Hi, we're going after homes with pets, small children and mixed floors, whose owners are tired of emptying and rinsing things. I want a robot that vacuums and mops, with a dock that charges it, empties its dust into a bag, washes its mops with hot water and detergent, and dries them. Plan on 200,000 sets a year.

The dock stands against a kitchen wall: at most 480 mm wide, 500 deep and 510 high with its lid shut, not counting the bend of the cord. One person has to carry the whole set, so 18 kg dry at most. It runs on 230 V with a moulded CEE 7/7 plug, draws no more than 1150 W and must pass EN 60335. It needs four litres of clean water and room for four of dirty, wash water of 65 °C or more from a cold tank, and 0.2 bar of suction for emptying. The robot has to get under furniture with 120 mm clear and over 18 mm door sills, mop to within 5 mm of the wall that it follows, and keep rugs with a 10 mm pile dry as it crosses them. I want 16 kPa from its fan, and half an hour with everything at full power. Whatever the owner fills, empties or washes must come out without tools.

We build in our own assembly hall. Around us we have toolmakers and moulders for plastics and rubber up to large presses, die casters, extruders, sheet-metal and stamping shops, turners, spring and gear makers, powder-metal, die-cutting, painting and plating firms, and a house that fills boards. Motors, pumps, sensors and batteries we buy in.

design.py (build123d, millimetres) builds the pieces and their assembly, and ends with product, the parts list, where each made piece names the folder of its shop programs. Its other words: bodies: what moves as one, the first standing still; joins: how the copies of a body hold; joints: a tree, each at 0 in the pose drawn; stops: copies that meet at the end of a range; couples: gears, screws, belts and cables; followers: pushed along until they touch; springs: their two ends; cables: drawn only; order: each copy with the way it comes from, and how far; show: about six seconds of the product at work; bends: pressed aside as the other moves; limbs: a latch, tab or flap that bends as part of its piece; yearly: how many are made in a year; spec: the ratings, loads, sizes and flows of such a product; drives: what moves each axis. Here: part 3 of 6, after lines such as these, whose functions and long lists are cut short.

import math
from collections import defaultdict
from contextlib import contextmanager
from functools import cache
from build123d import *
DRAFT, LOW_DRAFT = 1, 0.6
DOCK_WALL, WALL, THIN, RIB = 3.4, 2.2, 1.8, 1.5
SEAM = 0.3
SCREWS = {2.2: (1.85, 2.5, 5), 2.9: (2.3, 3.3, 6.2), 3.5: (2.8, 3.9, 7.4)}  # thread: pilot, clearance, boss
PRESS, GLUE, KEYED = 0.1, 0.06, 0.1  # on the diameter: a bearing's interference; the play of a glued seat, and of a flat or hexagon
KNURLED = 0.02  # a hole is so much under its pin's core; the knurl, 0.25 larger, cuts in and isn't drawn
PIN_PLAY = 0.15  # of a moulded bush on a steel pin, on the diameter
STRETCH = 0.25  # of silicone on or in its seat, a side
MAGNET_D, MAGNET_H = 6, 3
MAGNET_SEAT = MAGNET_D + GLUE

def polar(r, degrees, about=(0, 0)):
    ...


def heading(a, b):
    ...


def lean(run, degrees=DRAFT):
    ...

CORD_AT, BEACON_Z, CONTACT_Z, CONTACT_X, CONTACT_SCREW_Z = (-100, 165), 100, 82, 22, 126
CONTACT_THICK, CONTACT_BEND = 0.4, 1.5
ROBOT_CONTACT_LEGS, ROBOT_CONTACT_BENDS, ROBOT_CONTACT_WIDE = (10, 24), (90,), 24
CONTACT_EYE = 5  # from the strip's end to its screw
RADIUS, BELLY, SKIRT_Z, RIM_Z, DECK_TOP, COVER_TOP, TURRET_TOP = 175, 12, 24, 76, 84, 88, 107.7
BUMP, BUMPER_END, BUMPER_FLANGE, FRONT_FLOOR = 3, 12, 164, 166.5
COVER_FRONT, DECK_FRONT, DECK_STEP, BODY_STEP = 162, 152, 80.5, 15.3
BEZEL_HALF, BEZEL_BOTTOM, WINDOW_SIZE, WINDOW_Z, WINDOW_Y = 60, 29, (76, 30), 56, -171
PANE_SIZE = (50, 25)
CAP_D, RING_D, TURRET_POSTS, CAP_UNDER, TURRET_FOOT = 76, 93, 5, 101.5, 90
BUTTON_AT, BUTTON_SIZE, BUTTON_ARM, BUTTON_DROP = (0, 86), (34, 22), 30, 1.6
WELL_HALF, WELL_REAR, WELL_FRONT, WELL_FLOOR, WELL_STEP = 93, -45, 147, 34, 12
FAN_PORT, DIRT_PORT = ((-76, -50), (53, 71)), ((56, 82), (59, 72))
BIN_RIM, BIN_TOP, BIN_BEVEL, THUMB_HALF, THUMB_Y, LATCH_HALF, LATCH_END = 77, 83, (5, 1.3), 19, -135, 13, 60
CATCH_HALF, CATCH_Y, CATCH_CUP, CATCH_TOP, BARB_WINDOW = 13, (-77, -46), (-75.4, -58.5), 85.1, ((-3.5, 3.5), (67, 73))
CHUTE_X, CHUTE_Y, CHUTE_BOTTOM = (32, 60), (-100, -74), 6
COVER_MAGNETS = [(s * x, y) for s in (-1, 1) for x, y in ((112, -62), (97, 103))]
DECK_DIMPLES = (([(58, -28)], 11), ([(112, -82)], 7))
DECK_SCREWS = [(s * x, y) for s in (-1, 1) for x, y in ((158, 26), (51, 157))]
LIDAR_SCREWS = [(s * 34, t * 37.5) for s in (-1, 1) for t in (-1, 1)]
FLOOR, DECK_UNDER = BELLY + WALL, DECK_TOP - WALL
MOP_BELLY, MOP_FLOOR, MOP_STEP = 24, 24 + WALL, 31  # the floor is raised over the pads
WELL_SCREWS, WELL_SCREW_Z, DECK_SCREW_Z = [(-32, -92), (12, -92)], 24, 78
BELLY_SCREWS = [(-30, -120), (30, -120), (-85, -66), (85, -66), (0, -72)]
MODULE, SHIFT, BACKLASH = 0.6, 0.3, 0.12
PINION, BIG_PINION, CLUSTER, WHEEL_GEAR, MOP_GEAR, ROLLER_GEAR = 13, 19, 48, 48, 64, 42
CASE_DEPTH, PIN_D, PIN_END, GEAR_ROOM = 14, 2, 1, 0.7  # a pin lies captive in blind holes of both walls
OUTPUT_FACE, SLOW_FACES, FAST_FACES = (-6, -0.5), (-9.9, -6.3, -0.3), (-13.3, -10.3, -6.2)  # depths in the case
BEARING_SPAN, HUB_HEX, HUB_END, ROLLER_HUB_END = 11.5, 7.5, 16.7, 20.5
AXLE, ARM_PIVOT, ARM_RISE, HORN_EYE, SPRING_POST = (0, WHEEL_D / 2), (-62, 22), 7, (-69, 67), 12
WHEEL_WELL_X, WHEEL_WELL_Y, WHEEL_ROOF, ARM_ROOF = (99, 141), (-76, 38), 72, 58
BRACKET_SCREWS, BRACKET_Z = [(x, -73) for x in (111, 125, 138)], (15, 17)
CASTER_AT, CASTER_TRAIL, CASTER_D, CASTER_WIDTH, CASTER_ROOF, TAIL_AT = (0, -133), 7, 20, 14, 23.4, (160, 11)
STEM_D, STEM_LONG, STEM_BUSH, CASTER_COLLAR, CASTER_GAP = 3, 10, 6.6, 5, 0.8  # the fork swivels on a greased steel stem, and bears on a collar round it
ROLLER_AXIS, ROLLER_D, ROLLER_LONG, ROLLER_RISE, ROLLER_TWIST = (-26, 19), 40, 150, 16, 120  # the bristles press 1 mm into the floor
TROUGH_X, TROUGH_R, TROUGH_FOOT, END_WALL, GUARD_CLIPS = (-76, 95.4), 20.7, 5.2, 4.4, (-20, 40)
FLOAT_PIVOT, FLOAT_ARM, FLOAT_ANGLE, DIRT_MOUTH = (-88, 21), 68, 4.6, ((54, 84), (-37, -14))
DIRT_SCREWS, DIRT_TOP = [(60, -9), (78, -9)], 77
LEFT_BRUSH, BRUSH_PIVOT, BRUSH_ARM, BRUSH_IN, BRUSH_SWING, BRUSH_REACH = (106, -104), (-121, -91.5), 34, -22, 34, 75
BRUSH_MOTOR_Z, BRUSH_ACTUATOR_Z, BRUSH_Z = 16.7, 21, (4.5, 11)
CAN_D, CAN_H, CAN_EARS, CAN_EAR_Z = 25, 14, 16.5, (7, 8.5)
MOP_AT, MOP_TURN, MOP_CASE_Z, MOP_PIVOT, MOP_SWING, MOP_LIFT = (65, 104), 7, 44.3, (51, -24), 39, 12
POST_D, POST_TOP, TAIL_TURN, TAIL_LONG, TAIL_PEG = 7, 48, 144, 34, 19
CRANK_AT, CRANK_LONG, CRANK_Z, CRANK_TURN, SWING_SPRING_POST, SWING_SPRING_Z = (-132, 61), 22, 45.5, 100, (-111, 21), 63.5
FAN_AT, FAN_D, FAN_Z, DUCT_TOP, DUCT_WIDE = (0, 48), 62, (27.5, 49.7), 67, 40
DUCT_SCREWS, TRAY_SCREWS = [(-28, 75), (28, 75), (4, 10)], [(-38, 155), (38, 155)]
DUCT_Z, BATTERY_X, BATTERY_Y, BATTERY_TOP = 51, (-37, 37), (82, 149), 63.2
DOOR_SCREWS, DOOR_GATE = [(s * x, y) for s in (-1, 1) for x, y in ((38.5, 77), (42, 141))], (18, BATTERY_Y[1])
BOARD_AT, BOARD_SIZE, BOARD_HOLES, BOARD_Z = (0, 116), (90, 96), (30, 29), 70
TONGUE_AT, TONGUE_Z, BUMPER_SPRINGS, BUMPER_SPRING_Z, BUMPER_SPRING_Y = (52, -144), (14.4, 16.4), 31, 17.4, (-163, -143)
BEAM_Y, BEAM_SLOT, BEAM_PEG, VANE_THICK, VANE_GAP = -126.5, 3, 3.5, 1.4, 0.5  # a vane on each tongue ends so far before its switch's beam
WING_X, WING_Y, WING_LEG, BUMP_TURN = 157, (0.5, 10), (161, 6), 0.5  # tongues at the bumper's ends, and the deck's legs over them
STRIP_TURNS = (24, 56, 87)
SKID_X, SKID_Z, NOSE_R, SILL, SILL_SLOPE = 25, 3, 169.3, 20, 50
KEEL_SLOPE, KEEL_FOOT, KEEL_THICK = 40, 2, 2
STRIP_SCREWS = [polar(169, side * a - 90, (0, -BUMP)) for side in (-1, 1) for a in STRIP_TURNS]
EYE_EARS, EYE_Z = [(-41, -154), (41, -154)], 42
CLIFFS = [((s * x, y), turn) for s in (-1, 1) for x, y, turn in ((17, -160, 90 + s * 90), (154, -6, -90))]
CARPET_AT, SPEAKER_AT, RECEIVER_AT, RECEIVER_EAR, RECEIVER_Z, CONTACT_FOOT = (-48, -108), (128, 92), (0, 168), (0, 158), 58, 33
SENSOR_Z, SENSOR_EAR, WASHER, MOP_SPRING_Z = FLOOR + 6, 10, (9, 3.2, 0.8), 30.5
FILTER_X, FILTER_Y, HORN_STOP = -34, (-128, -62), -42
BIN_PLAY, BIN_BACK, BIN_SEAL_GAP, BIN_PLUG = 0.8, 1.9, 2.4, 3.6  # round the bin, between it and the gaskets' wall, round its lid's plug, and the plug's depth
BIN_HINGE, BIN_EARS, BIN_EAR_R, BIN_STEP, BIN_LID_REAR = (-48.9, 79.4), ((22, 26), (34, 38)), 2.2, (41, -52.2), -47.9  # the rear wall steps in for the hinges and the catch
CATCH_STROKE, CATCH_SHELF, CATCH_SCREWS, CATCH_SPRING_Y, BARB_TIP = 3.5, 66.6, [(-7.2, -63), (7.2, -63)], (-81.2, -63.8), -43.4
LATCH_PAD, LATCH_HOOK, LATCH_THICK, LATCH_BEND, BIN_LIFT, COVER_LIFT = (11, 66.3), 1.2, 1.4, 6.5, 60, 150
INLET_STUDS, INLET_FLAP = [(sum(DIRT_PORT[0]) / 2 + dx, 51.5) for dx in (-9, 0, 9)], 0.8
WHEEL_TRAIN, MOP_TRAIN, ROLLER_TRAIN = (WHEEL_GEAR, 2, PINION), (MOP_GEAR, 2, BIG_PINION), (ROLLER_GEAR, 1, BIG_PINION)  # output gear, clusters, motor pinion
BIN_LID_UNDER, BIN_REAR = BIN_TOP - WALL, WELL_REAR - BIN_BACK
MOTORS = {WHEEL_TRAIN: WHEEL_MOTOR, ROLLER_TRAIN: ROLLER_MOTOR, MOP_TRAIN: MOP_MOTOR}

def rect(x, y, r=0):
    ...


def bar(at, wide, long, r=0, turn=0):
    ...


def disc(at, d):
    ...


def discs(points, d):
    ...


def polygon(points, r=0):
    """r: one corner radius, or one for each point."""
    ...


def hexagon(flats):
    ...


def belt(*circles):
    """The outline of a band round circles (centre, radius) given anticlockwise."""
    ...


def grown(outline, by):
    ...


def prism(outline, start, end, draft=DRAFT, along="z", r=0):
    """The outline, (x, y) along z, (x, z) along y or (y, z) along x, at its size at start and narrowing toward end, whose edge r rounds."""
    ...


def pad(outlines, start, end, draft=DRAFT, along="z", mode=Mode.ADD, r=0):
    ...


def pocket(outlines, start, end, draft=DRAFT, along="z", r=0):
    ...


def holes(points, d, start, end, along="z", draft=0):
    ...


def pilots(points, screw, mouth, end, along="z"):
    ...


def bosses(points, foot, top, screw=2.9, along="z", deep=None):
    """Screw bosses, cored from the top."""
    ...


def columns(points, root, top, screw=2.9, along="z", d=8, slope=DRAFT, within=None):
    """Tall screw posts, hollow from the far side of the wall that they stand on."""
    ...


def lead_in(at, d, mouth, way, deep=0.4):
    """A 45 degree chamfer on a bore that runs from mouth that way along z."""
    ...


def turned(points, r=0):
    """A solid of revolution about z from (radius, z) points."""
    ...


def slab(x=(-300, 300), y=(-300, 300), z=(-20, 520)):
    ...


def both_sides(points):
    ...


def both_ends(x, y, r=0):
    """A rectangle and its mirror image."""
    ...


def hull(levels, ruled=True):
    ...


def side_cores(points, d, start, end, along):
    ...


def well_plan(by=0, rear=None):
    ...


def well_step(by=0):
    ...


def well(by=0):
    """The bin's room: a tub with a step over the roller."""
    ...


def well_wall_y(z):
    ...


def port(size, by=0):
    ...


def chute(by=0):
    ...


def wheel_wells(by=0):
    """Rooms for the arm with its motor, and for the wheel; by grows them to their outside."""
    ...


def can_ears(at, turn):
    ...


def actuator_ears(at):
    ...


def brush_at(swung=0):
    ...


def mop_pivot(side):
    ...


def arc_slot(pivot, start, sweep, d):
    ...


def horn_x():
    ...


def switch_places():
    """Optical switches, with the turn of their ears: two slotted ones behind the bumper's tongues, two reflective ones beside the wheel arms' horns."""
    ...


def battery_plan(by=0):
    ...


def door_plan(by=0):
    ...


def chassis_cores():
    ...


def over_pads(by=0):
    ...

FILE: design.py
def make_chassis():
    rear = (disc((0, 0), 2 * RADIUS) & rect((-200, 200), (BODY_STEP, 200))).face()
    room = (disc((0, 0), 2 * RADIUS - 6) & rect((-200, 200), (BODY_STEP + 2.6, 200))).face()
    hollow = prism(room, FLOOR, RIM_Z, -0.5).cut(over_pads(WALL)).solid()
    corners = [edge for edge in hollow.edges() if edge.center().Z < MOP_FLOOR + 0.1 and (edge.center().Y > BODY_STEP + 3 and edge.length < 200 or edge.length > 400)]
    corners += hollow.edges().filter_by(Axis.X).group_by(Axis.Z)[0].sort_by(Axis.Y)[-1:]  # where the floor meets the wall and the step
    right, left = mop_pivot(-1), mop_pivot(1)
    with BuildPart() as chassis:
        pad(disc((0, 0), 2 * FRONT_FLOOR), BELLY, FLOOR)
        pad(rear, BELLY, RIM_Z, LOW_DRAFT)
        add(hollow.fillet(WALL / 2, corners), mode=Mode.SUBTRACT)
        pocket(rect((-WHEEL_WELL_X[1], WHEEL_WELL_X[1]), (0, BODY_STEP + 3)), FLOOR, RIM_Z + 1, -DRAFT)
        add(wheel_wells(2))
        pad(disc(CASTER_AT, 45), FLOOR - 1, CASTER_ROOF + WALL, 3)
        pad(disc(CASTER_AT, STEM_D + 2 * WALL), CASTER_ROOF, CASTER_ROOF + STEM_BUSH)
        pad(chute(THIN), BELLY + 1, WELL_FLOOR - WALL)
        pad(chute(THIN), BELLY + 1, CHUTE_BOTTOM)
        pad([bar((x, -85), RIB, 56) for x in (-18, 22)] + [bar((-20, -60), 88, RIB), bar((0, BODY_STEP + 9), 60, RIB)], FLOOR - 1, FLOOR + 7)
        add(over_pads(0), mode=Mode.SUBTRACT)
        add(wheel_wells(), mode=Mode.SUBTRACT)
        holes([CASTER_AT], 41, BELLY, CASTER_ROOF, draft=3)
        holes([CASTER_AT], STEM_D + PIN_PLAY, CASTER_ROOF, CASTER_ROOF + STEM_BUSH)
        pocket(chute(-0.2), WELL_FLOOR, CHUTE_BOTTOM - 1, LOW_DRAFT)
        # openings for the roller, the brushes' shafts, the mops' spindles and the sensors
        y0, y1, x = ROLLER_AXIS[0] - 27, ROLLER_AXIS[0] + 28, WHEEL_WELL_X[0] - 3
        openings = [polygon([(-x, y0), (x, y0), (x, y1), (TROUGH_X[0] + 3, y1), (TROUGH_X[0] + 3, 26), (-x, 26)], 2), disc(LEFT_BRUSH, 6), arc_slot(BRUSH_PIVOT, brush_at(), -BRUSH_SWING, 4.4),
                    disc(CARPET_AT, 12.4), *(bar(at, 10.4, 6.4, 1, turn) for at, turn in CLIFFS)]
        pocket(openings, BELLY - 1, FLOOR + 0.1, 0)
        grille = discs([SPEAKER_AT, *(polar(r, 360 * k / n, SPEAKER_AT) for r, n in ((4.8, 6), (9.5, 12)) for k in range(n))], 3)
        pocket([disc(MOP_AT, 28.4), arc_slot(right, (-MOP_AT[0], MOP_AT[1]), MOP_SWING, 28.2), *grille], MOP_BELLY - 1, MOP_FLOOR + 0.1, 0)
        # wheel suspension: screw posts for the brackets, a slot for each horn and a post for each spring
        pad([belt((at, 2.9), ((at[0], WHEEL_WELL_Y[0] - 0.5), 3.1)) & rect((-200, 200), (WHEEL_WELL_Y[0] - 0.5, 0)) for at in both_sides(BRACKET_SCREWS)], BRACKET_Z[1], ARM_ROOF + 1, -0.5)
        pilots(both_sides(BRACKET_SCREWS), 2.9, BRACKET_Z[1], BRACKET_Z[1] + 11)
        holes(both_sides(BRACKET_SCREWS), 3.8, ARM_ROOF + 2, BRACKET_Z[1] + 24, draft=0.5)
        pocket([rect((side * (horn_x() - 2.2), side * (horn_x() + 2.2)), (WHEEL_WELL_Y[0] + 1.5, HORN_STOP)) for side in (-1, 1)], ARM_ROOF - 0.1, ARM_ROOF + 3, 0)
        pad(discs(both_sides([(horn_x(), SPRING_POST)]), 4.4), ARM_ROOF + 1, HORN_EYE[1] + 5)
        pad([bar(at, RIB, 8) for at in both_sides([(horn_x(), SPRING_POST + 4)])], ARM_ROOF + 1, HORN_EYE[1] - 1.5, LOW_DRAFT)  # a rib behind each post, under the spring's hook, against creep
        pad(disc(SWING_SPRING_POST, 3), ARM_ROOF + 1, SWING_SPRING_Z + 4)
        holes(both_sides([(145.5, -45)]), 7, ARM_ROOF - 0.1, ARM_ROOF + 3)  # motor leads
        # saddles for the roller's pivots
        y, z = FLOAT_PIVOT
        pad([rect((side * (FLOAT_ARM + 4.3), side * (FLOAT_ARM + 6.7)), (y - 4.5, y + 3)) for side in (-1, 1)], z + 1.95, FLOOR - 1, -LOW_DRAFT)
        bosses(float_screws(), FLOOR, z + 1.95)
        add([prism(belt(((y, z), 1.9), ((y, z + 4), 2)), side * (FLOAT_ARM + 1), side * (FLOAT_ARM + 10), 0, "x") for side in (-1, 1)], mode=Mode.SUBTRACT)
        # bumper guides and spring seats
        pad(discs(both_sides([TONGUE_AT]), 6.4), FLOOR - 1, TONGUE_Z[1] + 0.4, 0)
        pilots(both_sides([TONGUE_AT]), 2.9, TONGUE_Z[1] + 1, BELLY)
        back = BUMPER_SPRING_Y[1]
        pad([rect((side * (BUMPER_SPRINGS - 4.7), side * (BUMPER_SPRINGS + 4.7)), (back - 12, back + 2)) for side in (-1, 1)], FLOOR - 1, BUMPER_SPRING_Z + 4)
        pocket([rect((side * (BUMPER_SPRINGS - 3.2), side * (BUMPER_SPRINGS + 3.2)), (back - 13, back)) for side in (-1, 1)], FLOOR, BUMPER_SPRING_Z + 5, -LOW_DRAFT)
        # posts and bosses for the units
        columns(EYE_EARS, BELLY, EYE_Z, d=6.4)
        columns(DUCT_SCREWS[2:], BELLY, DUCT_Z, d=7)
        columns(DUCT_SCREWS[:2], MOP_BELLY, DUCT_Z, d=7)
        columns(TRAY_SCREWS, MOP_BELLY, DUCT_Z + 2, d=7)
        columns([RECEIVER_EAR], MOP_BELLY, RECEIVER_Z, d=6.4)
        columns([at for at in DECK_SCREWS if at[1] > MOP_STEP], MOP_BELLY, DECK_SCREW_Z, d=7.5)
        columns([at for at in DECK_SCREWS if at[1] < MOP_STEP], BELLY, DECK_SCREW_Z, d=8.5)
        bosses(WELL_SCREWS, FLOOR, WELL_SCREW_Z)
        pad(discs(BELLY_SCREWS, SCREWS[2.2][2]), FLOOR - 1, BELLY + 7.5)
        pilots(BELLY_SCREWS, 2.2, BELLY, BELLY + 6.4)
        bosses(can_ears(LEFT_BRUSH, 45), FLOOR, BRUSH_MOTOR_Z + CAN_EAR_Z[0], 2.2)
        bosses(actuator_ears(BRUSH_PIVOT), FLOOR, BRUSH_ACTUATOR_Z + CAN_EAR_Z[0], 2.2)
        bosses(can_ears(CRANK_AT, CRANK_TURN), MOP_FLOOR, CRANK_Z - CAN_EAR_Z[1], 2.2)
        bosses([polar(SENSOR_EAR, turn, at) for at, turn in [*CLIFFS, (CARPET_AT, 0)] + [s[:2] for s in switch_places()[:2]]], FLOOR, SENSOR_Z, 2.2)
        pegs = [polar(-BEAM_PEG, turn, at) for at, turn, _ in switch_places()[:2]]
        pad(discs(pegs, 3.8), SENSOR_Z, FLOOR, -LOW_DRAFT)
        holes(pegs, 1.6, SENSOR_Z, SENSOR_Z - 3, draft=0.5)
        bosses([polar(SENSOR_EAR, turn, at) for at, turn, _ in switch_places()[2:]], ARM_ROOF + 2, switch_places()[2][2], 2.2)
        bosses(both_sides([(CONTACT_X, contact_y())]), MOP_FLOOR, CONTACT_FOOT, 2.2)
        bosses([polar(24, 180 - TAIL_TURN, left)], MOP_FLOOR, 35)
        pad(discs([right, left], 11), MOP_FLOOR - 1, MOP_CASE_Z - CASE_DEPTH - THIN)  # the mops' pivots
        pad(discs([right, left], POST_D), POST_TOP, MOP_FLOOR, -0.5)
        pilots([right, left], 2.9, POST_TOP, POST_TOP - 12)
        holes([right, left], 3.2, MOP_BELLY, POST_TOP - 14, draft=0.5)
        # pockets for the battery, the fan and the speaker, and the tail wheel's fork
        battery = battery_plan(0.2)
        pad(discs(DOOR_SCREWS, 9.6), MOP_FLOOR - 1, MOP_FLOOR + 1.8)
        pad(discs(DOOR_SCREWS, SCREWS[2.2][2]), MOP_FLOOR + 9.5, MOP_FLOOR, -LOW_DRAFT)
        with BuildPart(mode=Mode.ADD):
            pad([grown(battery, 1.6), (disc(FAN_AT, FAN_D + 3.6) & rect((-40, 40), (MOP_STEP + 2, 70))).face(), disc(SPEAKER_AT, 31)], MOP_FLOOR - 1, MOP_FLOOR + 6)
            pocket([battery, disc(FAN_AT, FAN_D + 0.4), rect((10, 40), (MOP_STEP, FAN_AT[1] + 1))], MOP_FLOOR - 1, MOP_FLOOR + 8, -DRAFT)
            holes([SPEAKER_AT], 28 + 2 * GLUE, MOP_FLOOR - 1, MOP_FLOOR + 8)
        pocket(door_plan(0.2), MOP_BELLY - 1, MOP_FLOOR, 0)
        pocket(bar(DOOR_GATE, 8, 1.8), MOP_BELLY - 1, MOP_FLOOR, 0)  # clears the door's gate
        pocket(battery, MOP_FLOOR - 1, MOP_FLOOR + 10, -DRAFT)
        pilots(DOOR_SCREWS, 2.2, MOP_FLOOR, MOP_FLOOR + 8.2)
        y, z = TAIL_AT
        leg = polygon([(y - 7, MOP_BELLY + 1), (y - 3.5, z - 3.5), (y + 3.5, z - 3.5), (y + 7, MOP_BELLY + 1)], [0, 3, 3, 0])
        add([prism(leg, side * 6, side * 12, 0, "x") & prism(bar((side * (CASTER_WIDTH / 2 + 1.7), y), 2.8, 20), MOP_BELLY + 1, 0, LOW_DRAFT) for side in (-1, 1)])
        add(sum(chassis_cores().values(), []), mode=Mode.SUBTRACT)
    return chassis.part


def make_bottom_cover():
    under, x = BELLY - THIN, WHEEL_WELL_X[0] - 3
    front = rect((-200, 200), (-200, WHEEL_WELL_Y[0] + 7))
    nose = turned([(FRONT_FLOOR - 0.5, under), (NOSE_R, BELLY + 0.9), (NOSE_R, BELLY + 1.7), (FRONT_FLOOR + 0.3, BELLY + 1.7), (FRONT_FLOOR + 0.2, BELLY), (FRONT_FLOOR - 0.5, BELLY)])
    skid = polygon([(-163, under + 0.5), (-163, under), (CASTER_AT[1] - 8, SKID_Z), (CASTER_AT[1] + 8, SKID_Z), (CASTER_AT[1] + 24, under), (CASTER_AT[1] + 24, under + 0.5)], [0, 0, 10, 10, 0, 0])
    swung = brush_at(BRUSH_SWING)
    with BuildPart() as cover:
        pad([(disc((0, 0), 2 * FRONT_FLOOR - 1) & front).face(), rect((-x, x), (-80, ROLLER_AXIS[0] - 28), 2)], BELLY, under, 0)
        add(nose & prism(front, 0, BELLY + 2, 0))  # a sill rides from the bumper's chin under this ramp, and then under the skids, which lift the caster onto it
        add([prism(skid, -40, 40, 0, "x") & prism(bar((side * SKID_X, CASTER_AT[1]), 2, 80), BELLY, 0) for side in (-1, 1)])
        pad(chute(10.7), under, CHUTE_BOTTOM, 45)  # it rides over thresholds, and the dock's lip seals on it
        pocket(chute(10), BELLY, CHUTE_BOTTOM + THIN, 45)
        pocket(chute(THIN + 0.2), BELLY, CHUTE_BOTTOM, 0)
        pocket([disc(CASTER_AT, 42), disc(LEFT_BRUSH, 23), arc_slot(BRUSH_PIVOT, brush_at(), -BRUSH_SWING, 23), disc(CARPET_AT, 13),
                *discs(both_sides([TONGUE_AT]), 4), *(bar(at, 11, 7, 1, turn) for at, turn in CLIFFS)], BELLY, under, 0)
        pocket([bar(polar(10, heading((0, 0), swung), swung), 16, 18, 0, heading((0, 0), swung)), *discs(STRIP_SCREWS, 7)], BELLY + 2, under, 0)  # for the swung brush, and for the driver
        pocket(bar((0, -FRONT_FLOOR), 12, 2.2), BELLY, BELLY + 2, 0)  # clears the chassis' gate
        holes(BELLY_SCREWS, 4.6, under, under + 0.8)
        holes(BELLY_SCREWS, SCREWS[2.2][1], under, BELLY)
    return cover.part


def make_battery_door():
    """With the pads pulled off, the battery comes out here."""
    end = BATTERY_Y[1]
    toe = end - KEEL_FOOT
    keel = polygon([(toe - (MOP_BELLY - SKID_Z) / lean(1, KEEL_SLOPE), MOP_BELLY), (toe, SKID_Z), (end, SKID_Z), (end, MOP_BELLY)], [0, 3, 0, 0])
    with BuildPart() as door:
        pad(door_plan(), MOP_BELLY, MOP_FLOOR, 0)
        add(prism(keel, -5, 5, 0, "x") & prism(rect((-KEEL_THICK / 2, KEEL_THICK / 2), BATTERY_Y), MOP_BELLY, 0))  # between the pads, it lifts the tail wheel onto a sill
        holes(DOOR_SCREWS, SCREWS[2.2][1], MOP_BELLY, MOP_FLOOR)
    return door.part


def float_screws():
    return both_sides([(FLOAT_ARM + 6.4, FLOAT_PIVOT[0] + 4.6)])


def contact_y():
    """Of the screw in each charging contact's foot."""
    return 168.6 - CONTACT_BEND - CONTACT_THICK - ROBOT_CONTACT_LEGS[0] + CONTACT_EYE


def turret_screws():
    return [polar(36.5, 90 + 120 * k) for k in range(3)]


def deck_cores():
    return {"+Y": [prism(port(size, 1.5), WELL_REAR - 2, WELL_REAR + 6, 0, "y") for size in (FAN_PORT, DIRT_PORT)] + [prism(rect(*BARB_WINDOW, 1), WELL_REAR - 2, WELL_REAR + 6, 0, "y")]}


def make_deck():
    edge = RADIUS - 3.4
    front = turned([(0, DECK_UNDER), (DECK_FRONT - 1.8, DECK_UNDER), (DECK_FRONT - 1.2, DECK_STEP - 2), (FRONT_FLOOR - 1.5, DECK_STEP - 2), (FRONT_FLOOR - 1.6, DECK_STEP), (DECK_FRONT + 0.6, DECK_STEP), (DECK_FRONT, DECK_TOP), (0, DECK_TOP)])
    rear = turned([(0, DECK_UNDER), (edge - 2.3, DECK_UNDER), (edge - 2, RIM_Z - 2), (edge, RIM_Z - 2), (edge - 0.2, DECK_TOP), (0, DECK_TOP)], [0, 5, 0, 0, 7, 0])
    with BuildPart() as deck:
        add(front & slab(y=(-200, BODY_STEP + 4.5)))
        pad(both_ends((DECK_FRONT - 3, FRONT_FLOOR - 1.5), (BODY_STEP + 2.6, BODY_STEP + 4.6)), DECK_STEP - 2, DECK_UNDER + 0.6, 0)  # closes the step
        add(rear & prism(rect((-200, 200), (BODY_STEP + 3, 200)), 70, 90))
        pad([bar(polar(FRONT_FLOOR - 1.9, a), 3, 8, turn=a) for a in (-90 - STRIP_TURNS[0], STRIP_TURNS[0] - 90)], DECK_STEP - 2, DECK_STEP, 0)  # the bumper's upper stops
        pad([bar(at, *size) for at in both_sides([WING_LEG]) for size in ((2.8, 8), (6, 2.6))], DECK_STEP - 1, TONGUE_Z[1] + 0.3, 0.5)  # they keep the bumper's ends down
        add(well(WALL))
        add(well(), mode=Mode.SUBTRACT)
        pad(rect((-26, 3), (WELL_REAR - 1.4, WELL_REAR + 1)), WELL_FLOOR + WELL_STEP - 2, 66, LOW_DRAFT)  # a raised panel and a clip on the well's rear wall
        pad(bar((-31, WELL_REAR - 0.3), 6, 2.4), WELL_FLOOR + WELL_STEP - 2, 68, LOW_DRAFT)
        pocket([bar((0, WELL_REAR), 28, 3), bar((0, -WELL_FRONT), 54, 6)], DECK_TOP, DECK_TOP - 1, 10)  # finger notches
        for points, d in DECK_DIMPLES:
            holes(both_sides(points), d, DECK_TOP, DECK_TOP - 0.7, draft=45)
        pocket(chute(), WELL_FLOOR + 1, WELL_FLOOR - 3, 0)
        holes([(0, 0)], 61, DECK_TOP + 1, DECK_UNDER - 1)
        pocket(bar(BUTTON_AT, *BUTTON_SIZE, 8), DECK_TOP + 1, DECK_UNDER - 1, 0)
        for points, top, seat in ((DECK_SCREWS, DECK_TOP, DECK_SCREW_Z), (WELL_SCREWS, WELL_FLOOR, WELL_SCREW_Z), (LIDAR_SCREWS, DECK_TOP, DECK_UNDER - 2.2)):  # sunk screw seats
            pad(discs(points, 9.6), top - 1, seat)
            holes(points, 6.4, top, seat + 2, draft=DRAFT)
            holes(points, SCREWS[2.9][1], top, seat)
        pad(discs(COVER_MAGNETS, 13), DECK_TOP - 1, DECK_UNDER - 1.2)
        pad(discs(COVER_MAGNETS, 9), DECK_TOP - 1, DECK_TOP - 5.6)
        holes(COVER_MAGNETS, 10, DECK_TOP, DECK_TOP - 1.4, draft=10)
        holes(COVER_MAGNETS, MAGNET_SEAT, DECK_TOP, DECK_TOP - 1.4 - MAGNET_H)
        holes(turret_screws(), SCREWS[2.2][1], DECK_TOP + 1, DECK_UNDER - 1)
        bosses(DIRT_SCREWS, DECK_UNDER + 0.5, DIRT_TOP, 2.2, deep=5.6)
        add(deck_cores()["+Y"], mode=Mode.SUBTRACT)
    return deck.part


def make_top_cover():
    under = COVER_TOP - WALL
    front = turned([(0, COVER_TOP), (COVER_FRONT - 12, COVER_TOP - 0.8), (COVER_FRONT - 0.1, DECK_TOP + 1.1), (COVER_FRONT, DECK_TOP - 1.2), (COVER_FRONT - 12, under - 0.8), (0, under)])
    rear = turned([(0, COVER_TOP), (COVER_FRONT - 12, COVER_TOP - 0.8), (RADIUS - 0.9, COVER_TOP - 1.4), (RADIUS - 0.7, RIM_Z + SEAM), (RADIUS - 2.7, RIM_Z + SEAM), (RADIUS - 2.9, under - 1.3), (COVER_FRONT - 12, under - 0.8), (0, under)], [0, 0, 9, 0, 0, 7, 0, 0])
    with BuildPart() as cover:
        add(front & slab(y=(-200, BODY_STEP)))
        add(rear & slab(y=(BODY_STEP, 200)))
        holes([(0, 0)], RING_D + 0.6, DECK_TOP, COVER_TOP + 1)
        pocket(bar(BUTTON_AT, BUTTON_SIZE[0] + 0.6, BUTTON_SIZE[1] + 0.6, 8.3), DECK_TOP, COVER_TOP + 1, 0)
        pad(discs(COVER_MAGNETS, 9), under, DECK_TOP - 1.4)
        holes(COVER_MAGNETS, MAGNET_SEAT, DECK_TOP - 1.4, DECK_TOP - 1.4 + MAGNET_H)
    return cover.part


@cache
def bumper_skin(inset=0):
    top = DECK_TOP - inset
    solid = turned([(0, SKIRT_Z - inset), (RADIUS - inset, SKIRT_Z - inset), (RADIUS - 0.8 - inset, top - 0.9), (150, top + 1), (0, top + 1)], [0, 0, 8 - inset, 0, 0])
    return solid.moved(Pos(0, -BUMP))


def bumper_wall():
    return bumper_skin().cut(prism(disc((0, -BUMP), 2 * BUMPER_FLANGE), 0, 90, 0), slab(y=(BUMPER_END, 200)))


def window_frame(by=0):
    return polygon([(-BEZEL_HALF - by, BEZEL_BOTTOM - by), (BEZEL_HALF + by, BEZEL_BOTTOM - by), (BEZEL_HALF + 0.7 + by, 90), (-BEZEL_HALF - 0.7 - by, 90)], [8, 8, 0, 0])


def make_bumper():
    with BuildPart() as bumper:
        add(bumper_wall())
        add(bumper_skin(2.4), mode=Mode.SUBTRACT)
        pocket(window_frame(), -190, -140, 0, "y")
        posts = [prism(belt((at, 2.4), (polar(4, heading((0, -BUMP), at), at), 0.8)), SKIRT_Z, DECK_TOP, -0.5) for at in STRIP_SCREWS]
        add([post & bumper_skin(1) for post in posts])
        pilots(STRIP_SCREWS, 2.2, SKIRT_Z, SKIRT_Z + 8.5)
    return bumper.part


def window_plan(by=0):
    return bar((0, WINDOW_Z), WINDOW_SIZE[0] + 2 * by, WINDOW_SIZE[1] + 2 * by, 6 + by)


def make_window_bezel():
    dish = lambda back: Solid.make_loft([o.outer_wire().moved(Plane.XZ.offset(-y - back).location) for o, y in ((window_plan(0.6 + back / 2), WINDOW_Y), (rect((-190, 190), (30 - back, 77 + back), 16), WINDOW_Y - 8))], True)
    with BuildPart() as bezel:
        add(bumper_wall())
        pad(window_frame(-0.1), -190, -140, 0, "y", Mode.INTERSECT)
        add(dish(0), mode=Mode.SUBTRACT)
        add(bumper_skin(2.4).cut(dish(2.6)), mode=Mode.SUBTRACT)
        pocket(window_plan(0.1), WINDOW_Y - 0.1, WINDOW_Y + 1.5, 0, "y")
        pocket(window_plan(-2.5), WINDOW_Y, WINDOW_Y + 6, 0, "y")
    return bezel.part


def make_window():
    with BuildPart() as window:
        pad(window_plan(), WINDOW_Y + 1.5, WINDOW_Y, DRAFT, "y")
        pane = bar((0, WINDOW_Z), *PANE_SIZE, 3)
        pocket([pane.cut(grown(pane, -0.8)).face(), bar((0, WINDOW_Z), PANE_SIZE[0] - 8, 1)], WINDOW_Y, WINDOW_Y + 0.3, 0, "y")  # the seam round the sensor's pane, and its slit
    return window.part


def make_bumper_strip():
    low = BELLY + 2
    ring = turned([(RADIUS - 5, low), (RADIUS - 2.8, low), (RADIUS - 0.15, SKIRT_Z - 1.8), (RADIUS - 0.1, SKIRT_Z), (RADIUS - 3.8, SKIRT_Z), (RADIUS - 5, TONGUE_Z[1] + 0.2)]).moved(Pos(0, -BUMP))
    inside = turned([(0, low), (RADIUS - 3.8, low), (RADIUS - 1.2, SKIRT_Z), (0, SKIRT_Z)]).moved(Pos(0, -BUMP))
    (x, y), front = TONGUE_AT, BUMPER_SPRING_Y[0]
    heel = -NOSE_R - BUMP  # pushed in, the chin ends over the bottom cover's ramp
    brow = heel - (SILL + 2 - low) / lean(1, SILL_SLOPE)
    chin = polygon([(heel, low), (heel + 2.4, low), (heel + 2.3, low + 0.8), (brow + 3.1, SILL + 2), (brow, SILL + 2)])
    with BuildPart() as strip:
        add(ring.cut(slab(y=(BUMPER_END, 200))))
        add(prism(chin, -60, 60, 0, "x") & inside)  # a flat chin leads sills under the nose
        pocket(polygon([(heel, low), (brow, SILL + 2), (brow, low)]), -60, 60, 0, "x")
        pad([belt((at, 2.5), (polar(1.5, heading((0, -BUMP), at), at), 2.5)) for at in STRIP_SCREWS], SKIRT_Z, SKIRT_Z - 2)
        add([prism(rect((side * (x - 6), side * (x + 6)), (-175, y + 8), 2), *TONGUE_Z) & inside for side in (-1, 1)])
        add([prism(wing, *TONGUE_Z) & inside for wing in both_ends((WING_X, RADIUS + 1), WING_Y, 2)])
        pad([bar((side * x, y + 7), 8, 1.8) for side in (-1, 1)], TONGUE_Z[0] + 0.5, SENSOR_Z + 3)  # flags for the switches, with their vanes
        pad(both_ends((x - VANE_THICK / 2, x + VANE_THICK / 2), (y + 7, BEAM_Y - VANE_GAP)), TONGUE_Z[0] + 0.5, SENSOR_Z + 3, 0.5)
        add([prism(rect((side * (BUMPER_SPRINGS - 3), side * (BUMPER_SPRINGS + 3)), (-176, front)), BUMPER_SPRING_Z - 1.6, BUMPER_SPRING_Z + 1.6, 0) & inside for side in (-1, 1)])
        add([prism(root, low, BUMPER_SPRING_Z, 0) & inside for root in both_ends((BUMPER_SPRINGS - 3, BUMPER_SPRINGS + 3), (heel, heel + 2.8))])
        pad([bar((side * BUMPER_SPRINGS, front + 1.5), 3, 5) for side in (-1, 1)], BUMPER_SPRING_Z - 1.6, BUMPER_SPRING_Z + 1.6, 0)
        pocket([belt(((side * x, y), 3.35), ((side * x, y - BUMP), 3.35)) for side in (-1, 1)], TONGUE_Z[0] - 1, TONGUE_Z[1] + 1, 0)
        holes(STRIP_SCREWS, SCREWS[2.2][1], SKIRT_Z - 3, SKIRT_Z + 1)
        pocket([bar(at, 4.5, 5.4, 0, heading((0, -BUMP), at)) for at in STRIP_SCREWS], SKIRT_Z - 2, low - 1, -LOW_DRAFT)
    return strip.part


def make_light_strip():
    band = (disc((0, 0), 2 * 162.5).cut(disc((0, 0), 2 * 155)) & rect((-BEZEL_HALF, BEZEL_HALF), (-200, 0))).face()
    with BuildPart() as strip:
        pad(band, DECK_STEP, DECK_STEP + 2, 5)
    return strip.part


def make_turret_base():
    with BuildPart() as base:
        add(turned([(30.5, DECK_TOP), (32.3, DECK_TOP), (32.5, TURRET_FOOT - 2), (38, TURRET_FOOT - 2), (38.4, DECK_TOP), (40.2, DECK_TOP), (39.8, TURRET_FOOT), (30.7, TURRET_FOOT)], [0, 0, 0, 0, 0, 0, 1.5, 0]))
        pad([bar(polar(34, 72 * k - 90), 3.8, 3.2, 1, 72 * k - 90) for k in range(TURRET_POSTS)], TURRET_FOOT - 1, TURRET_TOP - 2)
        bosses(turret_screws(), TURRET_FOOT - 1.5, DECK_TOP, 2.2, deep=5)
    return base.part


def make_turret_cap():
    r = CAP_D / 2
    with BuildPart() as cap:
        add(turned([(0, TURRET_TOP), (r - 0.2, TURRET_TOP), (r, CAP_UNDER), (r - 2, CAP_UNDER), (r - 2.1, TURRET_TOP - 2), (0, TURRET_TOP - 2)], [0, 2.5, 0, 0, 0, 0]))
    return cap.part


def make_bright_ring():
    r = RING_D / 2
    with BuildPart() as ring:
        add(turned([(40.3, DECK_TOP), (42, DECK_TOP), (42.1, COVER_TOP - 2.2), (r - 1.7, COVER_TOP - 1.8), (r - 1.6, DECK_TOP), (r, DECK_TOP), (r - 0.1, COVER_TOP + 0.2), (40.4, COVER_TOP - 0.6)], [0, 0, 0, 0, 0, 0, 1, 0]))
    return ring.part


def make_button():
    """It hangs on two springy arms from a bar that is welded under the deck."""
    size, low = lambda by: bar((0, 0), BUTTON_SIZE[0] + 2 * by, BUTTON_SIZE[1] + 2 * by, 8 + by), DECK_UNDER - BUTTON_DROP
    with BuildPart() as button:
        pad(size(-0.25), low, COVER_TOP - 0.3)
        pad(both_ends((5, 9), (9, BUTTON_ARM + 1)), low, low + 1.1, 0)
        pad(rect((-12, 12), (BUTTON_ARM, BUTTON_ARM + 7), 1), low, DECK_UNDER)
        pocket(size(-1.6), low, COVER_TOP - 2)
        pad(disc((0, 0), 3.4), COVER_TOP - 1.5, BOARD_Z + 7)  # 0.4 clear of the switch, which is 5 high and closes in 0.25
    return button.part


# ================================================================ bin and air ducts
def bin_plan(by=0, rear=None, niche=False):
    """The bin from above: a D with a thumb scoop in front. With rear, its back is straight and lies there; niche leaves out the catch's pocket too."""
    half, r, back, (x, y) = WELL_HALF - BIN_PLAY + by, WELL_FRONT - BIN_PLAY + by, rear or BIN_REAR + by, BIN_STEP
    thumb, flank = THUMB_HALF - by * 0.7, THUMB_Y - by
    notches = [polygon([(-thumb, flank), (-thumb - 7, flank - 20), (thumb + 7, flank - 20), (thumb, flank)], [3 - by, 0, 0, 3 - by])]
    if not rear:
        x, y, side, front = x - by * 0.4, y + by, CATCH_HALF + 0.2 - by, CATCH_SPRING_Y[0] + by
        right = [(side, front, 2.5 - by), (side, y, 0)] * niche + [(x, y, 2 - by), (x + 12, y + 12, 0)]
        corners = right + [(-a, b, c) for a, b, c in right[::-1]]
        notches.append(polygon([c[:2] for c in corners], [c[2] for c in corners]))
    face = (disc((0, 0), 2 * r) & rect((-half, half), (-200, back))).cut(*notches).face()
    for radius, chosen in ((21 + by, lambda v: abs(v.X) > half - 0.01 and v.Y < back - 1), (max(6 + by, 1.5), lambda v: abs(v.X) > half - 0.01 and v.Y > back - 0.01),
                           (max(4 + by, 1.5), lambda v: abs(v.X) < 40 and math.hypot(v.X, v.Y) > r - 0.01), (2, lambda v: not rear and abs(v.X) < 60 and v.Y > back - 0.01),
                           (1.5, lambda v: niche and abs(abs(v.X) - side) < 0.01 and abs(v.Y - y) < 0.01)):
        if corners := [v for v in face.vertices() if chosen(v)]:
            face = face.fillet_2d(radius, corners)
    return face


def bin_mouth(by=0):
    return bin_plan(by - THIN, niche=True)


def bin_pin_cores(d):
    return {name: side_cores([BIN_HINGE], d, side * (BIN_EARS[0][0] - 1), side * (BIN_EARS[1][1] + 1), "x") for name, side in (("+X", 1), ("-X", -1))}


def bin_cores():
    openings = [port(FAN_PORT), port(DIRT_PORT), *discs(INLET_STUDS, 3)]
    return bin_pin_cores(2 - KNURLED) | {"+Y": [prism(o, WELL_REAR - 6, WELL_REAR, 0, "y") for o in openings]}


def flap_pegs():
    return [(sum(CHUTE_X) / 2 + dx, CHUTE_Y[1] - 4.5) for dx in (-7, 7)]

def make_bin():
    (y, z), r, wall = BIN_HINGE, BIN_EAR_R, BIN_STEP[1]
    niche = lambda rear: rect((-CATCH_HALF - 0.2, CATCH_HALF + 0.2), (CATCH_SPRING_Y[0], rear), 2.5)
    room = prism(bin_mouth(), BIN_RIM, WELL_FLOOR + THIN).cut(well_step(-BIN_PLAY - THIN))
    ear = polygon([(wall - 1.4, BIN_RIM - 8), (wall - 0.4, BIN_RIM - 8), (y + r + 0.1, BIN_RIM), (y + r, z + r), (y - 1.6, z + r), (wall - 1.4, BIN_RIM)], [0, 0, 0, r, r, 0])
    with BuildPart() as tub:
        add(prism(bin_plan(), BIN_RIM, WELL_FLOOR).cut(well_step(-BIN_PLAY)))
        add([prism(bar((side * 45, -WELL_FRONT + 10), 3, 20), BIN_RIM, WELL_FLOOR + 6) & well(-0.2) for side in (-1, 1)])  # they guide it against the gaskets
        pad(bar((0, THUMB_Y), LATCH_PAD[0], 2 * LATCH_HOOK + 0.4, 0.5), BIN_RIM, LATCH_PAD[1], 0.5)  # the lid's latch hooks under this
        add(room.fillet(1.2, [edge for edge in room.edges() if edge.center().Z < BIN_RIM - 1 and sum(f.normal_at().Z < -0.5 for f in room.faces() if edge in f.edges()) == 1]), mode=Mode.SUBTRACT)
        pocket(niche(wall - THIN), CATCH_SHELF, BIN_RIM, -0.5)  # the catch slides on a shelf, which is cored from below
        pocket(grown(niche(WELL_REAR), 0.2), CATCH_SHELF - THIN, WELL_FLOOR - 1, -DRAFT)
        pocket([belt(((x, at - 0.1), 3.25), ((x, at - CATCH_STROKE + 0.1), 3.25)) for x, at in CATCH_SCREWS], CATCH_SHELF, CATCH_SHELF - THIN, 0)
        for span in BIN_EARS:
            add([prism(ear, -40, 40, 0, "x") & prism(lane, BIN_RIM, end, LOW_DRAFT) for lane in both_ends(span, (-60, -40)) for end in (BIN_RIM - 9, BIN_TOP)])
        partition = prism(bar((FILTER_X, -95), 2.2, 120), WELL_FLOOR + 1, BIN_RIM - BIN_PLUG - 0.1, 0.5) & prism(bin_plan(-0.9), BIN_RIM, WELL_FLOOR + 1)
        add(partition.cut(well_step(-1.7), prism(rect((-60, 0), (FILTER_Y[0] + 2, FILTER_Y[1] - 2)), WELL_FLOOR + THIN, BIN_TOP, -0.5)))
        pocket(rect((CHUTE_X[0] + 4, CHUTE_X[1] - 4), (CHUTE_Y[0] + 4, CHUTE_Y[1] - 9), 3), WELL_FLOOR - 1, WELL_FLOOR + 3, 0)
        pad(discs(flap_pegs(), 3 + 2 * STRETCH), WELL_FLOOR + 0.5, WELL_FLOOR - 3.5, 0)
        add(sum(bin_cores().values(), []), mode=Mode.SUBTRACT)
    return tub.part


def make_bin_seal():
    """A band on the lid's plug, with a thin fin that the tub's wall bends in."""
    foot = BIN_RIM - BIN_PLUG
    with BuildPart() as seal:
        pad(bin_mouth(0.9 - BIN_SEAL_GAP), foot, BIN_LID_UNDER, LOW_DRAFT)
        pad(bin_mouth(0.3), foot, foot + 0.6, 0)
        pocket(bin_mouth(-BIN_SEAL_GAP - STRETCH), BIN_LID_UNDER, foot)
    return seal.part


def latch_y():
    """The inner and outer face of the lid's latch at its root."""
    return THUMB_Y - 0.2, THUMB_Y - 0.2 - LATCH_THICK


def bin_lid_cores():
    wide, under = LATCH_PAD
    window = rect((-wide / 2 - 0.3, wide / 2 + 0.3), (under - 0.15, BIN_RIM + 0.5), 0.3)
    return bin_pin_cores(2.2) | {"-Y": [prism(window, THUMB_Y + 0.5, THUMB_Y - 5, 0, "y")]}


def make_bin_lid():
    """Hinged behind. A springy latch runs down the thumb scoop and snaps over a pad on the tub."""
    (y, z), r, (wide, deep), (inner, outer) = BIN_HINGE, BIN_EAR_R, BIN_BEVEL, latch_y()
    outline, under, knee = bin_plan(0, BIN_LID_REAR), BIN_LID_UNDER, LATCH_PAD[1] - 2.5
    latch = polygon([(inner + 1, BIN_TOP), (outer + 0.1, BIN_TOP), (outer - 0.15, knee + 0.6), (outer - 3, LATCH_END + 1), (outer - 3, LATCH_END), (outer - 1.8, LATCH_END), (inner - 0.2, knee), (inner, under), (inner + 1, under)],
                    [0, 1.5, 2, 0, 0, 0, 2, 0, 0])
    knuckle = polygon([(y - r - 0.1, under + 0.5), (y - r, z - r), (y + r - 0.1, z - r), (y + r, under), (y + r - 0.05, under + 0.8), (y, BIN_TOP - 0.2)], [0, r, r - 0.2, 0, 0, 0])
    with BuildPart() as lid:
        pad(outline, under, BIN_TOP)
        add([prism(well_plan(-BIN_PLAY + 1, 20), under, BIN_TOP - deep, 0).fuse(prism(well_plan(-BIN_PLAY, 20), BIN_TOP - deep, BIN_TOP, math.degrees(math.atan2(wide, deep))))], mode=Mode.INTERSECT)
        gaps = [bin_plan(-THIN, WELL_REAR + 5), rect((-100, 100), (BIN_STEP[1], 0)), bar((0, THUMB_Y), 2 * LATCH_HALF + 3, 10)]
        add(prism(outline, under, BIN_RIM).cut(*(prism(gap, under, BIN_RIM, -DRAFT) for gap in gaps)))  # its skirt sits on the rim
        add(prism(latch, -20, 20, 0, "x") & prism(bar((0, THUMB_Y), 2 * LATCH_HALF, 20), LATCH_END, BIN_TOP, LOW_DRAFT))
        pocket(rect((-CATCH_HALF - 0.4, CATCH_HALF + 0.4), (CATCH_Y[0] - CATCH_STROKE - 0.3, 0), 3.4), under, BIN_TOP, -DRAFT)
        add(prism(bin_mouth(-BIN_SEAL_GAP), under, BIN_RIM - BIN_PLUG).cut(prism(bin_mouth(-BIN_SEAL_GAP - 1.6), under, BIN_RIM - BIN_PLUG, -DRAFT)))
        pad((bar((FILTER_X, -93), 1.6, 120) & bin_mouth(-BIN_SEAL_GAP - 0.6)).face(), under + 0.5, BIN_RIM - BIN_PLUG)  # bears on the filter and the partition
        for first, last in BIN_EARS:
            pocket(both_ends((first - 0.25, last + 0.25), (y - 3.4, 0)), under, BIN_TOP, -DRAFT)
        add([prism(knuckle, -40, 40, 0, "x") & prism(lane, under, end) for lane in both_ends((BIN_EARS[0][1] + 0.25, BIN_EARS[1][0] - 0.25), (-60, -40)) for end in (BIN_RIM, BIN_TOP)])
        add(sum(bin_lid_cores().values(), []), mode=Mode.SUBTRACT)
    return lid.part


def make_bin_catch():
    """A sprung finger cup whose clip reaches over the bin's rear edge. Pinched toward the thumb scoop, it draws its barb out of the well's wall, and the bin lifts out by the same grip."""
    (front, rear), (left, right), low = CATCH_Y, BARB_WINDOW[0], CATCH_SHELF + 0.1
    widest, floor, barb, tongue = BIN_RIM + 0.3, CATCH_SHELF + 4.6, BARB_WINDOW[1][1] - 0.2, BIN_STEP[1] + CATCH_STROKE + 0.4
    span, inside = (-CATCH_HALF, CATCH_HALF), (1.6 - CATCH_HALF, CATCH_HALF - 1.6)
    top = polygon([(front - 1, widest), (rear + 1, widest), (rear + 1, BIN_TOP - 1.6), (rear - 1.8, CATCH_TOP), (CATCH_CUP[1] + 0.6, CATCH_TOP), (CATCH_CUP[1] - 2.4, BIN_TOP + 0.3), (front - 1, BIN_TOP + 0.3)], [0, 0, 0, 1.2, 2, 2, 0])
    clip = polygon([(tongue, low), (BIN_REAR - 0.1, low), (rear + 0.05, barb), (rear, widest), (tongue - 0.1, widest)])
    hook = polygon([(BIN_REAR - 0.6, low + 0.7), (BIN_REAR - 0.1, low + 0.7), (BARB_TIP, barb - 0.6), (BARB_TIP - 0.05, barb), (BIN_REAR - 0.6, barb)])
    with BuildPart() as catch:
        add(prism(rect(span, CATCH_Y, 3), widest, CATCH_TOP) & prism(top, -20, 20, 0, "x"))
        pad(rect(span, (front, BIN_STEP[1] - THIN - 0.3), 3), widest, low)
        add(prism(clip, -20, 20, 0, "x") & prism(rect((3 - CATCH_HALF, CATCH_HALF - 3), (-60, -40)), widest, low))
        add(prism(hook, -20, 20, 0, "x") & prism(rect((left + 0.7, right - 0.7), (-60, -40)), barb, low))
        pocket(rect(inside, CATCH_CUP, 2.5), CATCH_TOP, floor + 1.6)
        pocket(rect(inside, (CATCH_CUP[1] + 1.6, tongue), 1), low, CATCH_TOP - THIN, 0.5)
        pocket(rect(inside, (front - 1, CATCH_CUP[1] + 3)), low, floor)
        pad([bar((0, CATCH_SPRING_Y[1] + 0.8), 2 * CATCH_HALF - 1, 1.6), *both_ends((2.3, 3.6), (front + 0.5, CATCH_SPRING_Y[1] - 3.5))], floor + 0.2, low)  # the spring's seat and guides
        bosses(CATCH_SCREWS, floor + 0.2, CATCH_SHELF - THIN - 0.15, deep=6.4)
    return catch.part


def inlet_flap_place():
    x, z = INLET_STUDS[1]
    return Pos(x, BIN_REAR - THIN - lean(BIN_RIM - z), z) * Rot(90 - DRAFT, 0, 0)


def make_inlet_flap():
    """Its studs are pressed into the bin's wall. The air stream folds it down, and it springs back over the inlet when the fan stops."""
    (x, z), ((left, right), (_, top)) = INLET_STUDS[1], DIRT_PORT
    with BuildPart() as flap:
        pad(rect((left - x - 2, right - x + 2), (-3, top - z + 1.1), 2), 0, INLET_FLAP)
        pad(discs([(at - x, 0) for at, _ in INLET_STUDS], 3 + 2 * STRETCH), 0, 0.4 - THIN)
    return flap.part


def make_bin_flap():
    """The robot's own suction holds it shut, and the dock's draws it open."""
    middle = sum(CHUTE_X) / 2, sum(CHUTE_Y) / 2
    with BuildPart() as flap:
        pad(chute(-1).moved(Pos(-middle[0], -middle[1])), 0, 2, 0)
        holes([(x - middle[0], y - middle[1]) for x, y in flap_pegs()], 3, 0, 2)
    return flap.part


def make_flap_clamp():
    """Welded on the bin's pegs, it holds the flap's root."""
    ends = [(at, 3) for at in flap_pegs()]
    with BuildPart() as clamp:
        pad(belt(*ends), WELL_FLOOR - 2, WELL_FLOOR - 3.5)
        holes(flap_pegs(), 3 + 2 * STRETCH, WELL_FLOOR - 2, WELL_FLOOR - 3.5)
    return clamp.part


def make_filter():
    with BuildPart() as hepa:
        pad(rect((FILTER_X - 7, FILTER_X + 7), FILTER_Y), WELL_FLOOR + THIN, BIN_RIM - BIN_PLUG, 0)  # its foam frame as squeezed
        pocket([bar((FILTER_X, y), 2.3, 4.2) for y in FILTER_Y], WELL_FLOOR, BIN_TOP, 0)
        pocket([bar((FILTER_X + 7, y), 16, 2) for y in range(FILTER_Y[0] + 7, FILTER_Y[1] - 5, 5)], WELL_FLOOR + 5, BIN_RIM - 7, 0)
    return hepa.part


def port_gasket(size, back, bars):
    """A frame on the well's rear wall with a lip toward the bin and a collar to the duct; y = 0 is the wall's face at the port's middle."""
    with BuildPart() as gasket:
        pad(port(size, 4.5), 0, -1.2, 0, "y")
        pad(port(size, 1.8), 0, -BIN_BACK - 0.5, 0, "y")
        pocket(port(size, 1.1), -1.2, -3, 0, "y")
        pad(port(size, 1.5 + STRETCH), 0, back, 0, "y")
        pocket(port(size), -2, back, 0, "y")
        (x0, x1), (z0, z1) = size
        if bars:
            pad([bar((x0 + (x1 - x0) * k / (bars + 1), (z0 + z1) / 2), 1.2, z1 - z0 + 1) for k in range(1, bars + 1)], 1, 3, 0, "y")
            holes([(x0 - 1.5 + (x1 - x0 + 3) * k / 3, z) for k in range(4) for z in (z0 - 3, z1 + 3)], 1.6, -1.2, -0.7, "y")  # dimples in its flange
    return gasket.part


def make_fan_gasket():
    return port_gasket(FAN_PORT, 6.1, 4)


def make_dirt_gasket():
    return port_gasket(DIRT_PORT, DIRT_MOUTH[1][0] - well_wall_y(sum(DIRT_PORT[1]) / 2) + 0.6, 0)


def duct_plans(by=0):
    (x0, x1), front = FAN_PORT[0], well_wall_y(sum(FAN_PORT[1]) / 2) + 5.3
    box = rect((x0 - 4 - by, x1 + 4 + by), (front - by, front + 30 + by), 2.5 + by / 2)
    return box, belt((((x0 + x1) / 2 + 2, front + 23), DUCT_WIDE / 2 - 2 + by), (FAN_AT, DUCT_WIDE / 2 + by))


def make_fan_duct():
    foot, top = DUCT_Z + 2, FAN_PORT[1][1] + 3.5
    with BuildPart() as duct:
        for plan_, roof in zip(duct_plans(), (top, DUCT_TOP)):
            pad(plan_, foot, roof)
        for plan_, roof in zip(duct_plans(-THIN), (top, DUCT_TOP)):
            pocket(plan_, foot, roof - THIN, r=1)
        (x0, x1), (_, z1) = FAN_PORT
        pocket(polygon([(x0, foot - 1), (x1, foot - 1), (x1 - 0.5, z1), (x0 + 0.5, z1)], [0, 0, 2, 2]), WELL_REAR, WELL_REAR + 8, 0, "y")
    return duct.part


def make_duct_floor():
    with BuildPart() as floor:
        pad([*duct_plans(), disc(FAN_AT, FAN_D), *(belt((FAN_AT, 12), (at, 4.2)) for at in DUCT_SCREWS)], DUCT_Z, DUCT_Z + 2, 0)
        pad(disc(FAN_AT, DUCT_WIDE - 2 * THIN - 0.3), DUCT_Z + 2, DUCT_Z + 3)  # locates the duct
        holes([FAN_AT], 30, DUCT_Z - 1, DUCT_Z + 4, draft=DRAFT)
        holes(DUCT_SCREWS, SCREWS[2.9][1], DUCT_Z - 1, DUCT_Z + 3)
    return floor.part


def make_fan_ring():
    with BuildPart() as ring:
        pad(disc((0, 0), FAN_D - 4), 0, 1.5, 0)
        holes([(0, 0)], 32, 0, 1.5)
    return ring.part


def dirt_mouth(by=0):
    (x0, x1), (y0, y1) = DIRT_MOUTH
    return rect((x0 - by, x1 + by), (y0 - by, y1 + by), 3 + by)


def dirt_duct_cores():
    return {"-Y": [prism(port(DIRT_PORT, -0.6), DIRT_MOUTH[1][0] + 3, DIRT_MOUTH[1][0] - 2, 0, "y")]}


def make_dirt_duct():
    with BuildPart() as duct:
        pad(dirt_mouth(0.25), DIRT_TOP, 53, LOW_DRAFT)
        pad([belt((at, 3.2), ((at[0], at[1] - 7), 3.2)) for at in DIRT_SCREWS], DIRT_TOP, DIRT_TOP - 2)
        pocket(dirt_mouth(-1.6), 53, DIRT_TOP - 2, LOW_DRAFT)
        holes(DIRT_SCREWS, SCREWS[2.2][1], DIRT_TOP - 3, DIRT_TOP + 1)
        add(dirt_duct_cores()["-Y"], mode=Mode.SUBTRACT)
    return duct.part


def make_bellows():
    folds = ((42.2, 0), (45.5, 0), (49, 2.4), (52.5, 0), (56.5, 0))
    with BuildPart() as bellows:
        add(hull([(z, dirt_mouth(out + 0.8)) for z, out in folds]))
        add(hull([(z, dirt_mouth(out - STRETCH)) for z, out in folds]), mode=Mode.SUBTRACT)
    return bellows.part


# ================================================================ gears and gear cases
# In a case's own frame the output is on the z axis, the train runs along +x, and z = 0 is the inside of the wall that carries the motor.
def teeth(count):
    """An involute outline with a tooth on +x; pinions are shifted out and wheels in."""
    pitch, pressure = MODULE * count / 2, math.radians(20)
    shift = SHIFT if count < 20 else -SHIFT
    base, tip, root = pitch * math.cos(pressure), pitch + MODULE * (1 + shift), pitch - MODULE * (1.25 - shift)
    involute = lambda a: math.tan(a) - a
    thick = MODULE * (math.pi / 2 + 2 * shift * math.tan(pressure)) - BACKLASH / 2
    half = lambda r: math.degrees(thick / (2 * pitch) + involute(pressure) - involute(math.acos(min(base / r, 1))))
    edges, radii, step = [], (root, (root + tip) / 2, tip), 360 / count
    for k in range(count):
        up, down = ([polar(r, k * step + way * half(r)) for r in radii[::-way]] for way in (-1, 1))
        edges += [Edge.make_three_point_arc(*up), Edge.make_line(up[-1], down[0]), Edge.make_three_point_arc(*down), Edge.make_line(down[-1], polar(root, (k + 1) * step - half(root)))]
    return Face(Wire(edges))


def case_radius(count):
    return MODULE * (count / 2 + 1 - SHIFT) + GEAR_ROOM


def shafts(output, clusters, pinion):
    """x of each cluster's pin from the output on, then of the motor."""
    spans = [output + PINION, *[CLUSTER + PINION] * (clusters - 1), CLUSTER + pinion]
    return [MODULE / 2 * sum(spans[:k + 1]) for k in range(len(spans))]


def case_plan(train, by=0):
    xs = shafts(*train)
    circles = [((0, 0), case_radius(train[0]) + by), ((xs[-1], 0), 12.5 + by)]
    bulge = ((xs[-2], 0), case_radius(CLUSTER) + by)
    return belt(circles[0], bulge, circles[1], bulge) if train[0] <= CLUSTER else belt(circles[0], ((xs[-1], 0), 13.6 + by))


def case_screws(train):
    motor, r = (shafts(*train)[-1], 0), case_radius(train[0]) + THIN + 1.3
    if train == ROLLER_TRAIN:
        return [polar(r, 92), polar(r, 165), polar(15.6, 60, motor)]
    return [polar(r, a) for a in (130, 230)] + [polar(15.6 if train == WHEEL_TRAIN else 16.7, a, motor) for a in (-52, 52)]


def gear_case(train, long_screws=0):
    xs, screws = shafts(*train), case_screws(train)
    motor, (boss, spacing) = (xs[-1], 0), MOTORS[train][3:]
    pad(case_plan(train, THIN), -CASE_DEPTH, THIN, LOW_DRAFT)
    pad(discs(screws, SCREWS[2.2][2] + 0.3), -CASE_DEPTH, THIN, LOW_DRAFT)
    pocket(case_plan(train), -CASE_DEPTH, 0, LOW_DRAFT)
    pilots(screws[long_screws:], 2.2, -CASE_DEPTH, 8.5 - CASE_DEPTH)
    if long_screws:
        holes(screws[:long_screws], SCREWS[2.2][1] + 0.3, -CASE_DEPTH, THIN, draft=0.5)
    if train[1] == 2:
        pad(disc((xs[1], 0), 5), 0, FAST_FACES[2] + 0.2)
    holes([(x, 0) for x in xs[:-1]], PIN_D + 0.04, -CASE_DEPTH, PIN_END)
    for x, mouth in zip(xs[:-1], (0, FAST_FACES[2] + 0.2)):
        lead_in((x, 0), PIN_D + 0.04, mouth, 1, 0.3)
    holes([motor], boss + 0.1, THIN, -1)
    holes([(motor[0], side * spacing / 2) for side in (-1, 1)], 2.7, THIN, -1)


def overhung_seat():
    """A nose for two 6800 bearings with a shoulder between them."""
    pad(disc((0, 0), 23), THIN - 0.5, BEARING_SPAN, LOW_DRAFT)
    holes([(0, 0)], 19 - PRESS, 0, 5)
    holes([(0, 0)], 19 - PRESS, BEARING_SPAN, BEARING_SPAN - 5)
    holes([(0, 0)], 17, 0, BEARING_SPAN)
    lead_in((0, 0), 19 - PRESS, 0, 1)
    lead_in((0, 0), 19 - PRESS, BEARING_SPAN, -1)


def case_cover(train):
    xs, screws = shafts(*train), case_screws(train)
    pad([case_plan(train, THIN), *discs(screws, SCREWS[2.2][2] + 0.3)], -CASE_DEPTH, -CASE_DEPTH - THIN, 0)
    pad(disc((xs[0], 0), 5), -CASE_DEPTH, SLOW_FACES[0] - 0.2)
    if train[1] == 2:
        pad(disc((xs[1], 0), 5), -CASE_DEPTH, FAST_FACES[0] - 0.2)
    rim = case_plan(train, -0.03).cut(case_plan(train, -1.6))
    pad([(rim & rect(x, (-30, 30))).face() for x in ((-30, -8), (xs[-1] + 4, 100))], -CASE_DEPTH, 1.5 - CASE_DEPTH, 10)  # a tapered spigot at each end locates it in the case, with 0.03 of play
    holes([(x, 0) for x in xs[:-1]], PIN_D + 0.04, 0, -CASE_DEPTH - PIN_END - 0.05)
    for x, mouth in zip(xs[:-1], (SLOW_FACES[0] - 0.2, FAST_FACES[0] - 0.2)):
        lead_in((x, 0), PIN_D + 0.04, mouth, -1, 0.6)
    holes(screws, SCREWS[2.2][1], 0, -CASE_DEPTH - THIN)


def cluster_gear(faces):
    with BuildPart() as gear:
        pad(teeth(CLUSTER), faces[0], faces[1], 0)
        pad(teeth(PINION), faces[1], faces[2], 0)
        add(turned([(4.8, faces[0]), (11.8, faces[0]), (11.5, faces[0] + 1.2), (5.1, faces[0] + 1.2)]), mode=Mode.SUBTRACT)
        holes([(0, 0)], PIN_D + 0.15, faces[0], faces[2])
    return gear.part


def make_slow_cluster():
    return cluster_gear(SLOW_FACES)


def make_fast_cluster():
    return cluster_gear(FAST_FACES)


def motor_pinion(count, shaft):
    """The shaft's flat drives it and retaining compound keeps it on, so that no force goes through the motor's bearings."""
    with BuildPart() as pinion:
        pad(teeth(count), 0, 4, 0)
        pocket(d_shaft(shaft + GLUE, 0.3), 0, 4, 0)
    return pinion.part


def make_small_pinion():
    return motor_pinion(PINION, 2)


def make_big_pinion():
    return motor_pinion(BIG_PINION, 2.3)


def output_wheel(count, hub):
    low, rim = OUTPUT_FACE[0], MODULE * count / 2 - 2.8
    pad(teeth(count), *OUTPUT_FACE, 0)
    add(turned([(hub, low), (rim, low), (rim - 0.1, low + 3.4), (hub + 0.1, low + 3.4)]), mode=Mode.SUBTRACT)


def output_gear(count, end):
    output_wheel(count, 5.4)
    pad(disc((0, 0), 12.4), OUTPUT_FACE[1], 0, 0)
    pad(disc((0, 0), 10 + PRESS), 0, BEARING_SPAN - 5, 0)  # the inner bearing is pressed on, the outer one slides
    pad(disc((0, 0), 10.04), BEARING_SPAN - 5, BEARING_SPAN - 0.4)
    pad(disc((0, 0), 9.88), BEARING_SPAN - 0.4, BEARING_SPAN, 45)
    pad(hexagon(HUB_HEX), BEARING_SPAN, end, 0.5)
    holes([(0, 0)], 5.6, OUTPUT_FACE[0], 7, draft=DRAFT)


def make_wheel_gear():
    with BuildPart() as gear:
        output_gear(WHEEL_GEAR, HUB_END)
        pilots([(0, 0)], 2.9, HUB_END, 6)
    return gear.part
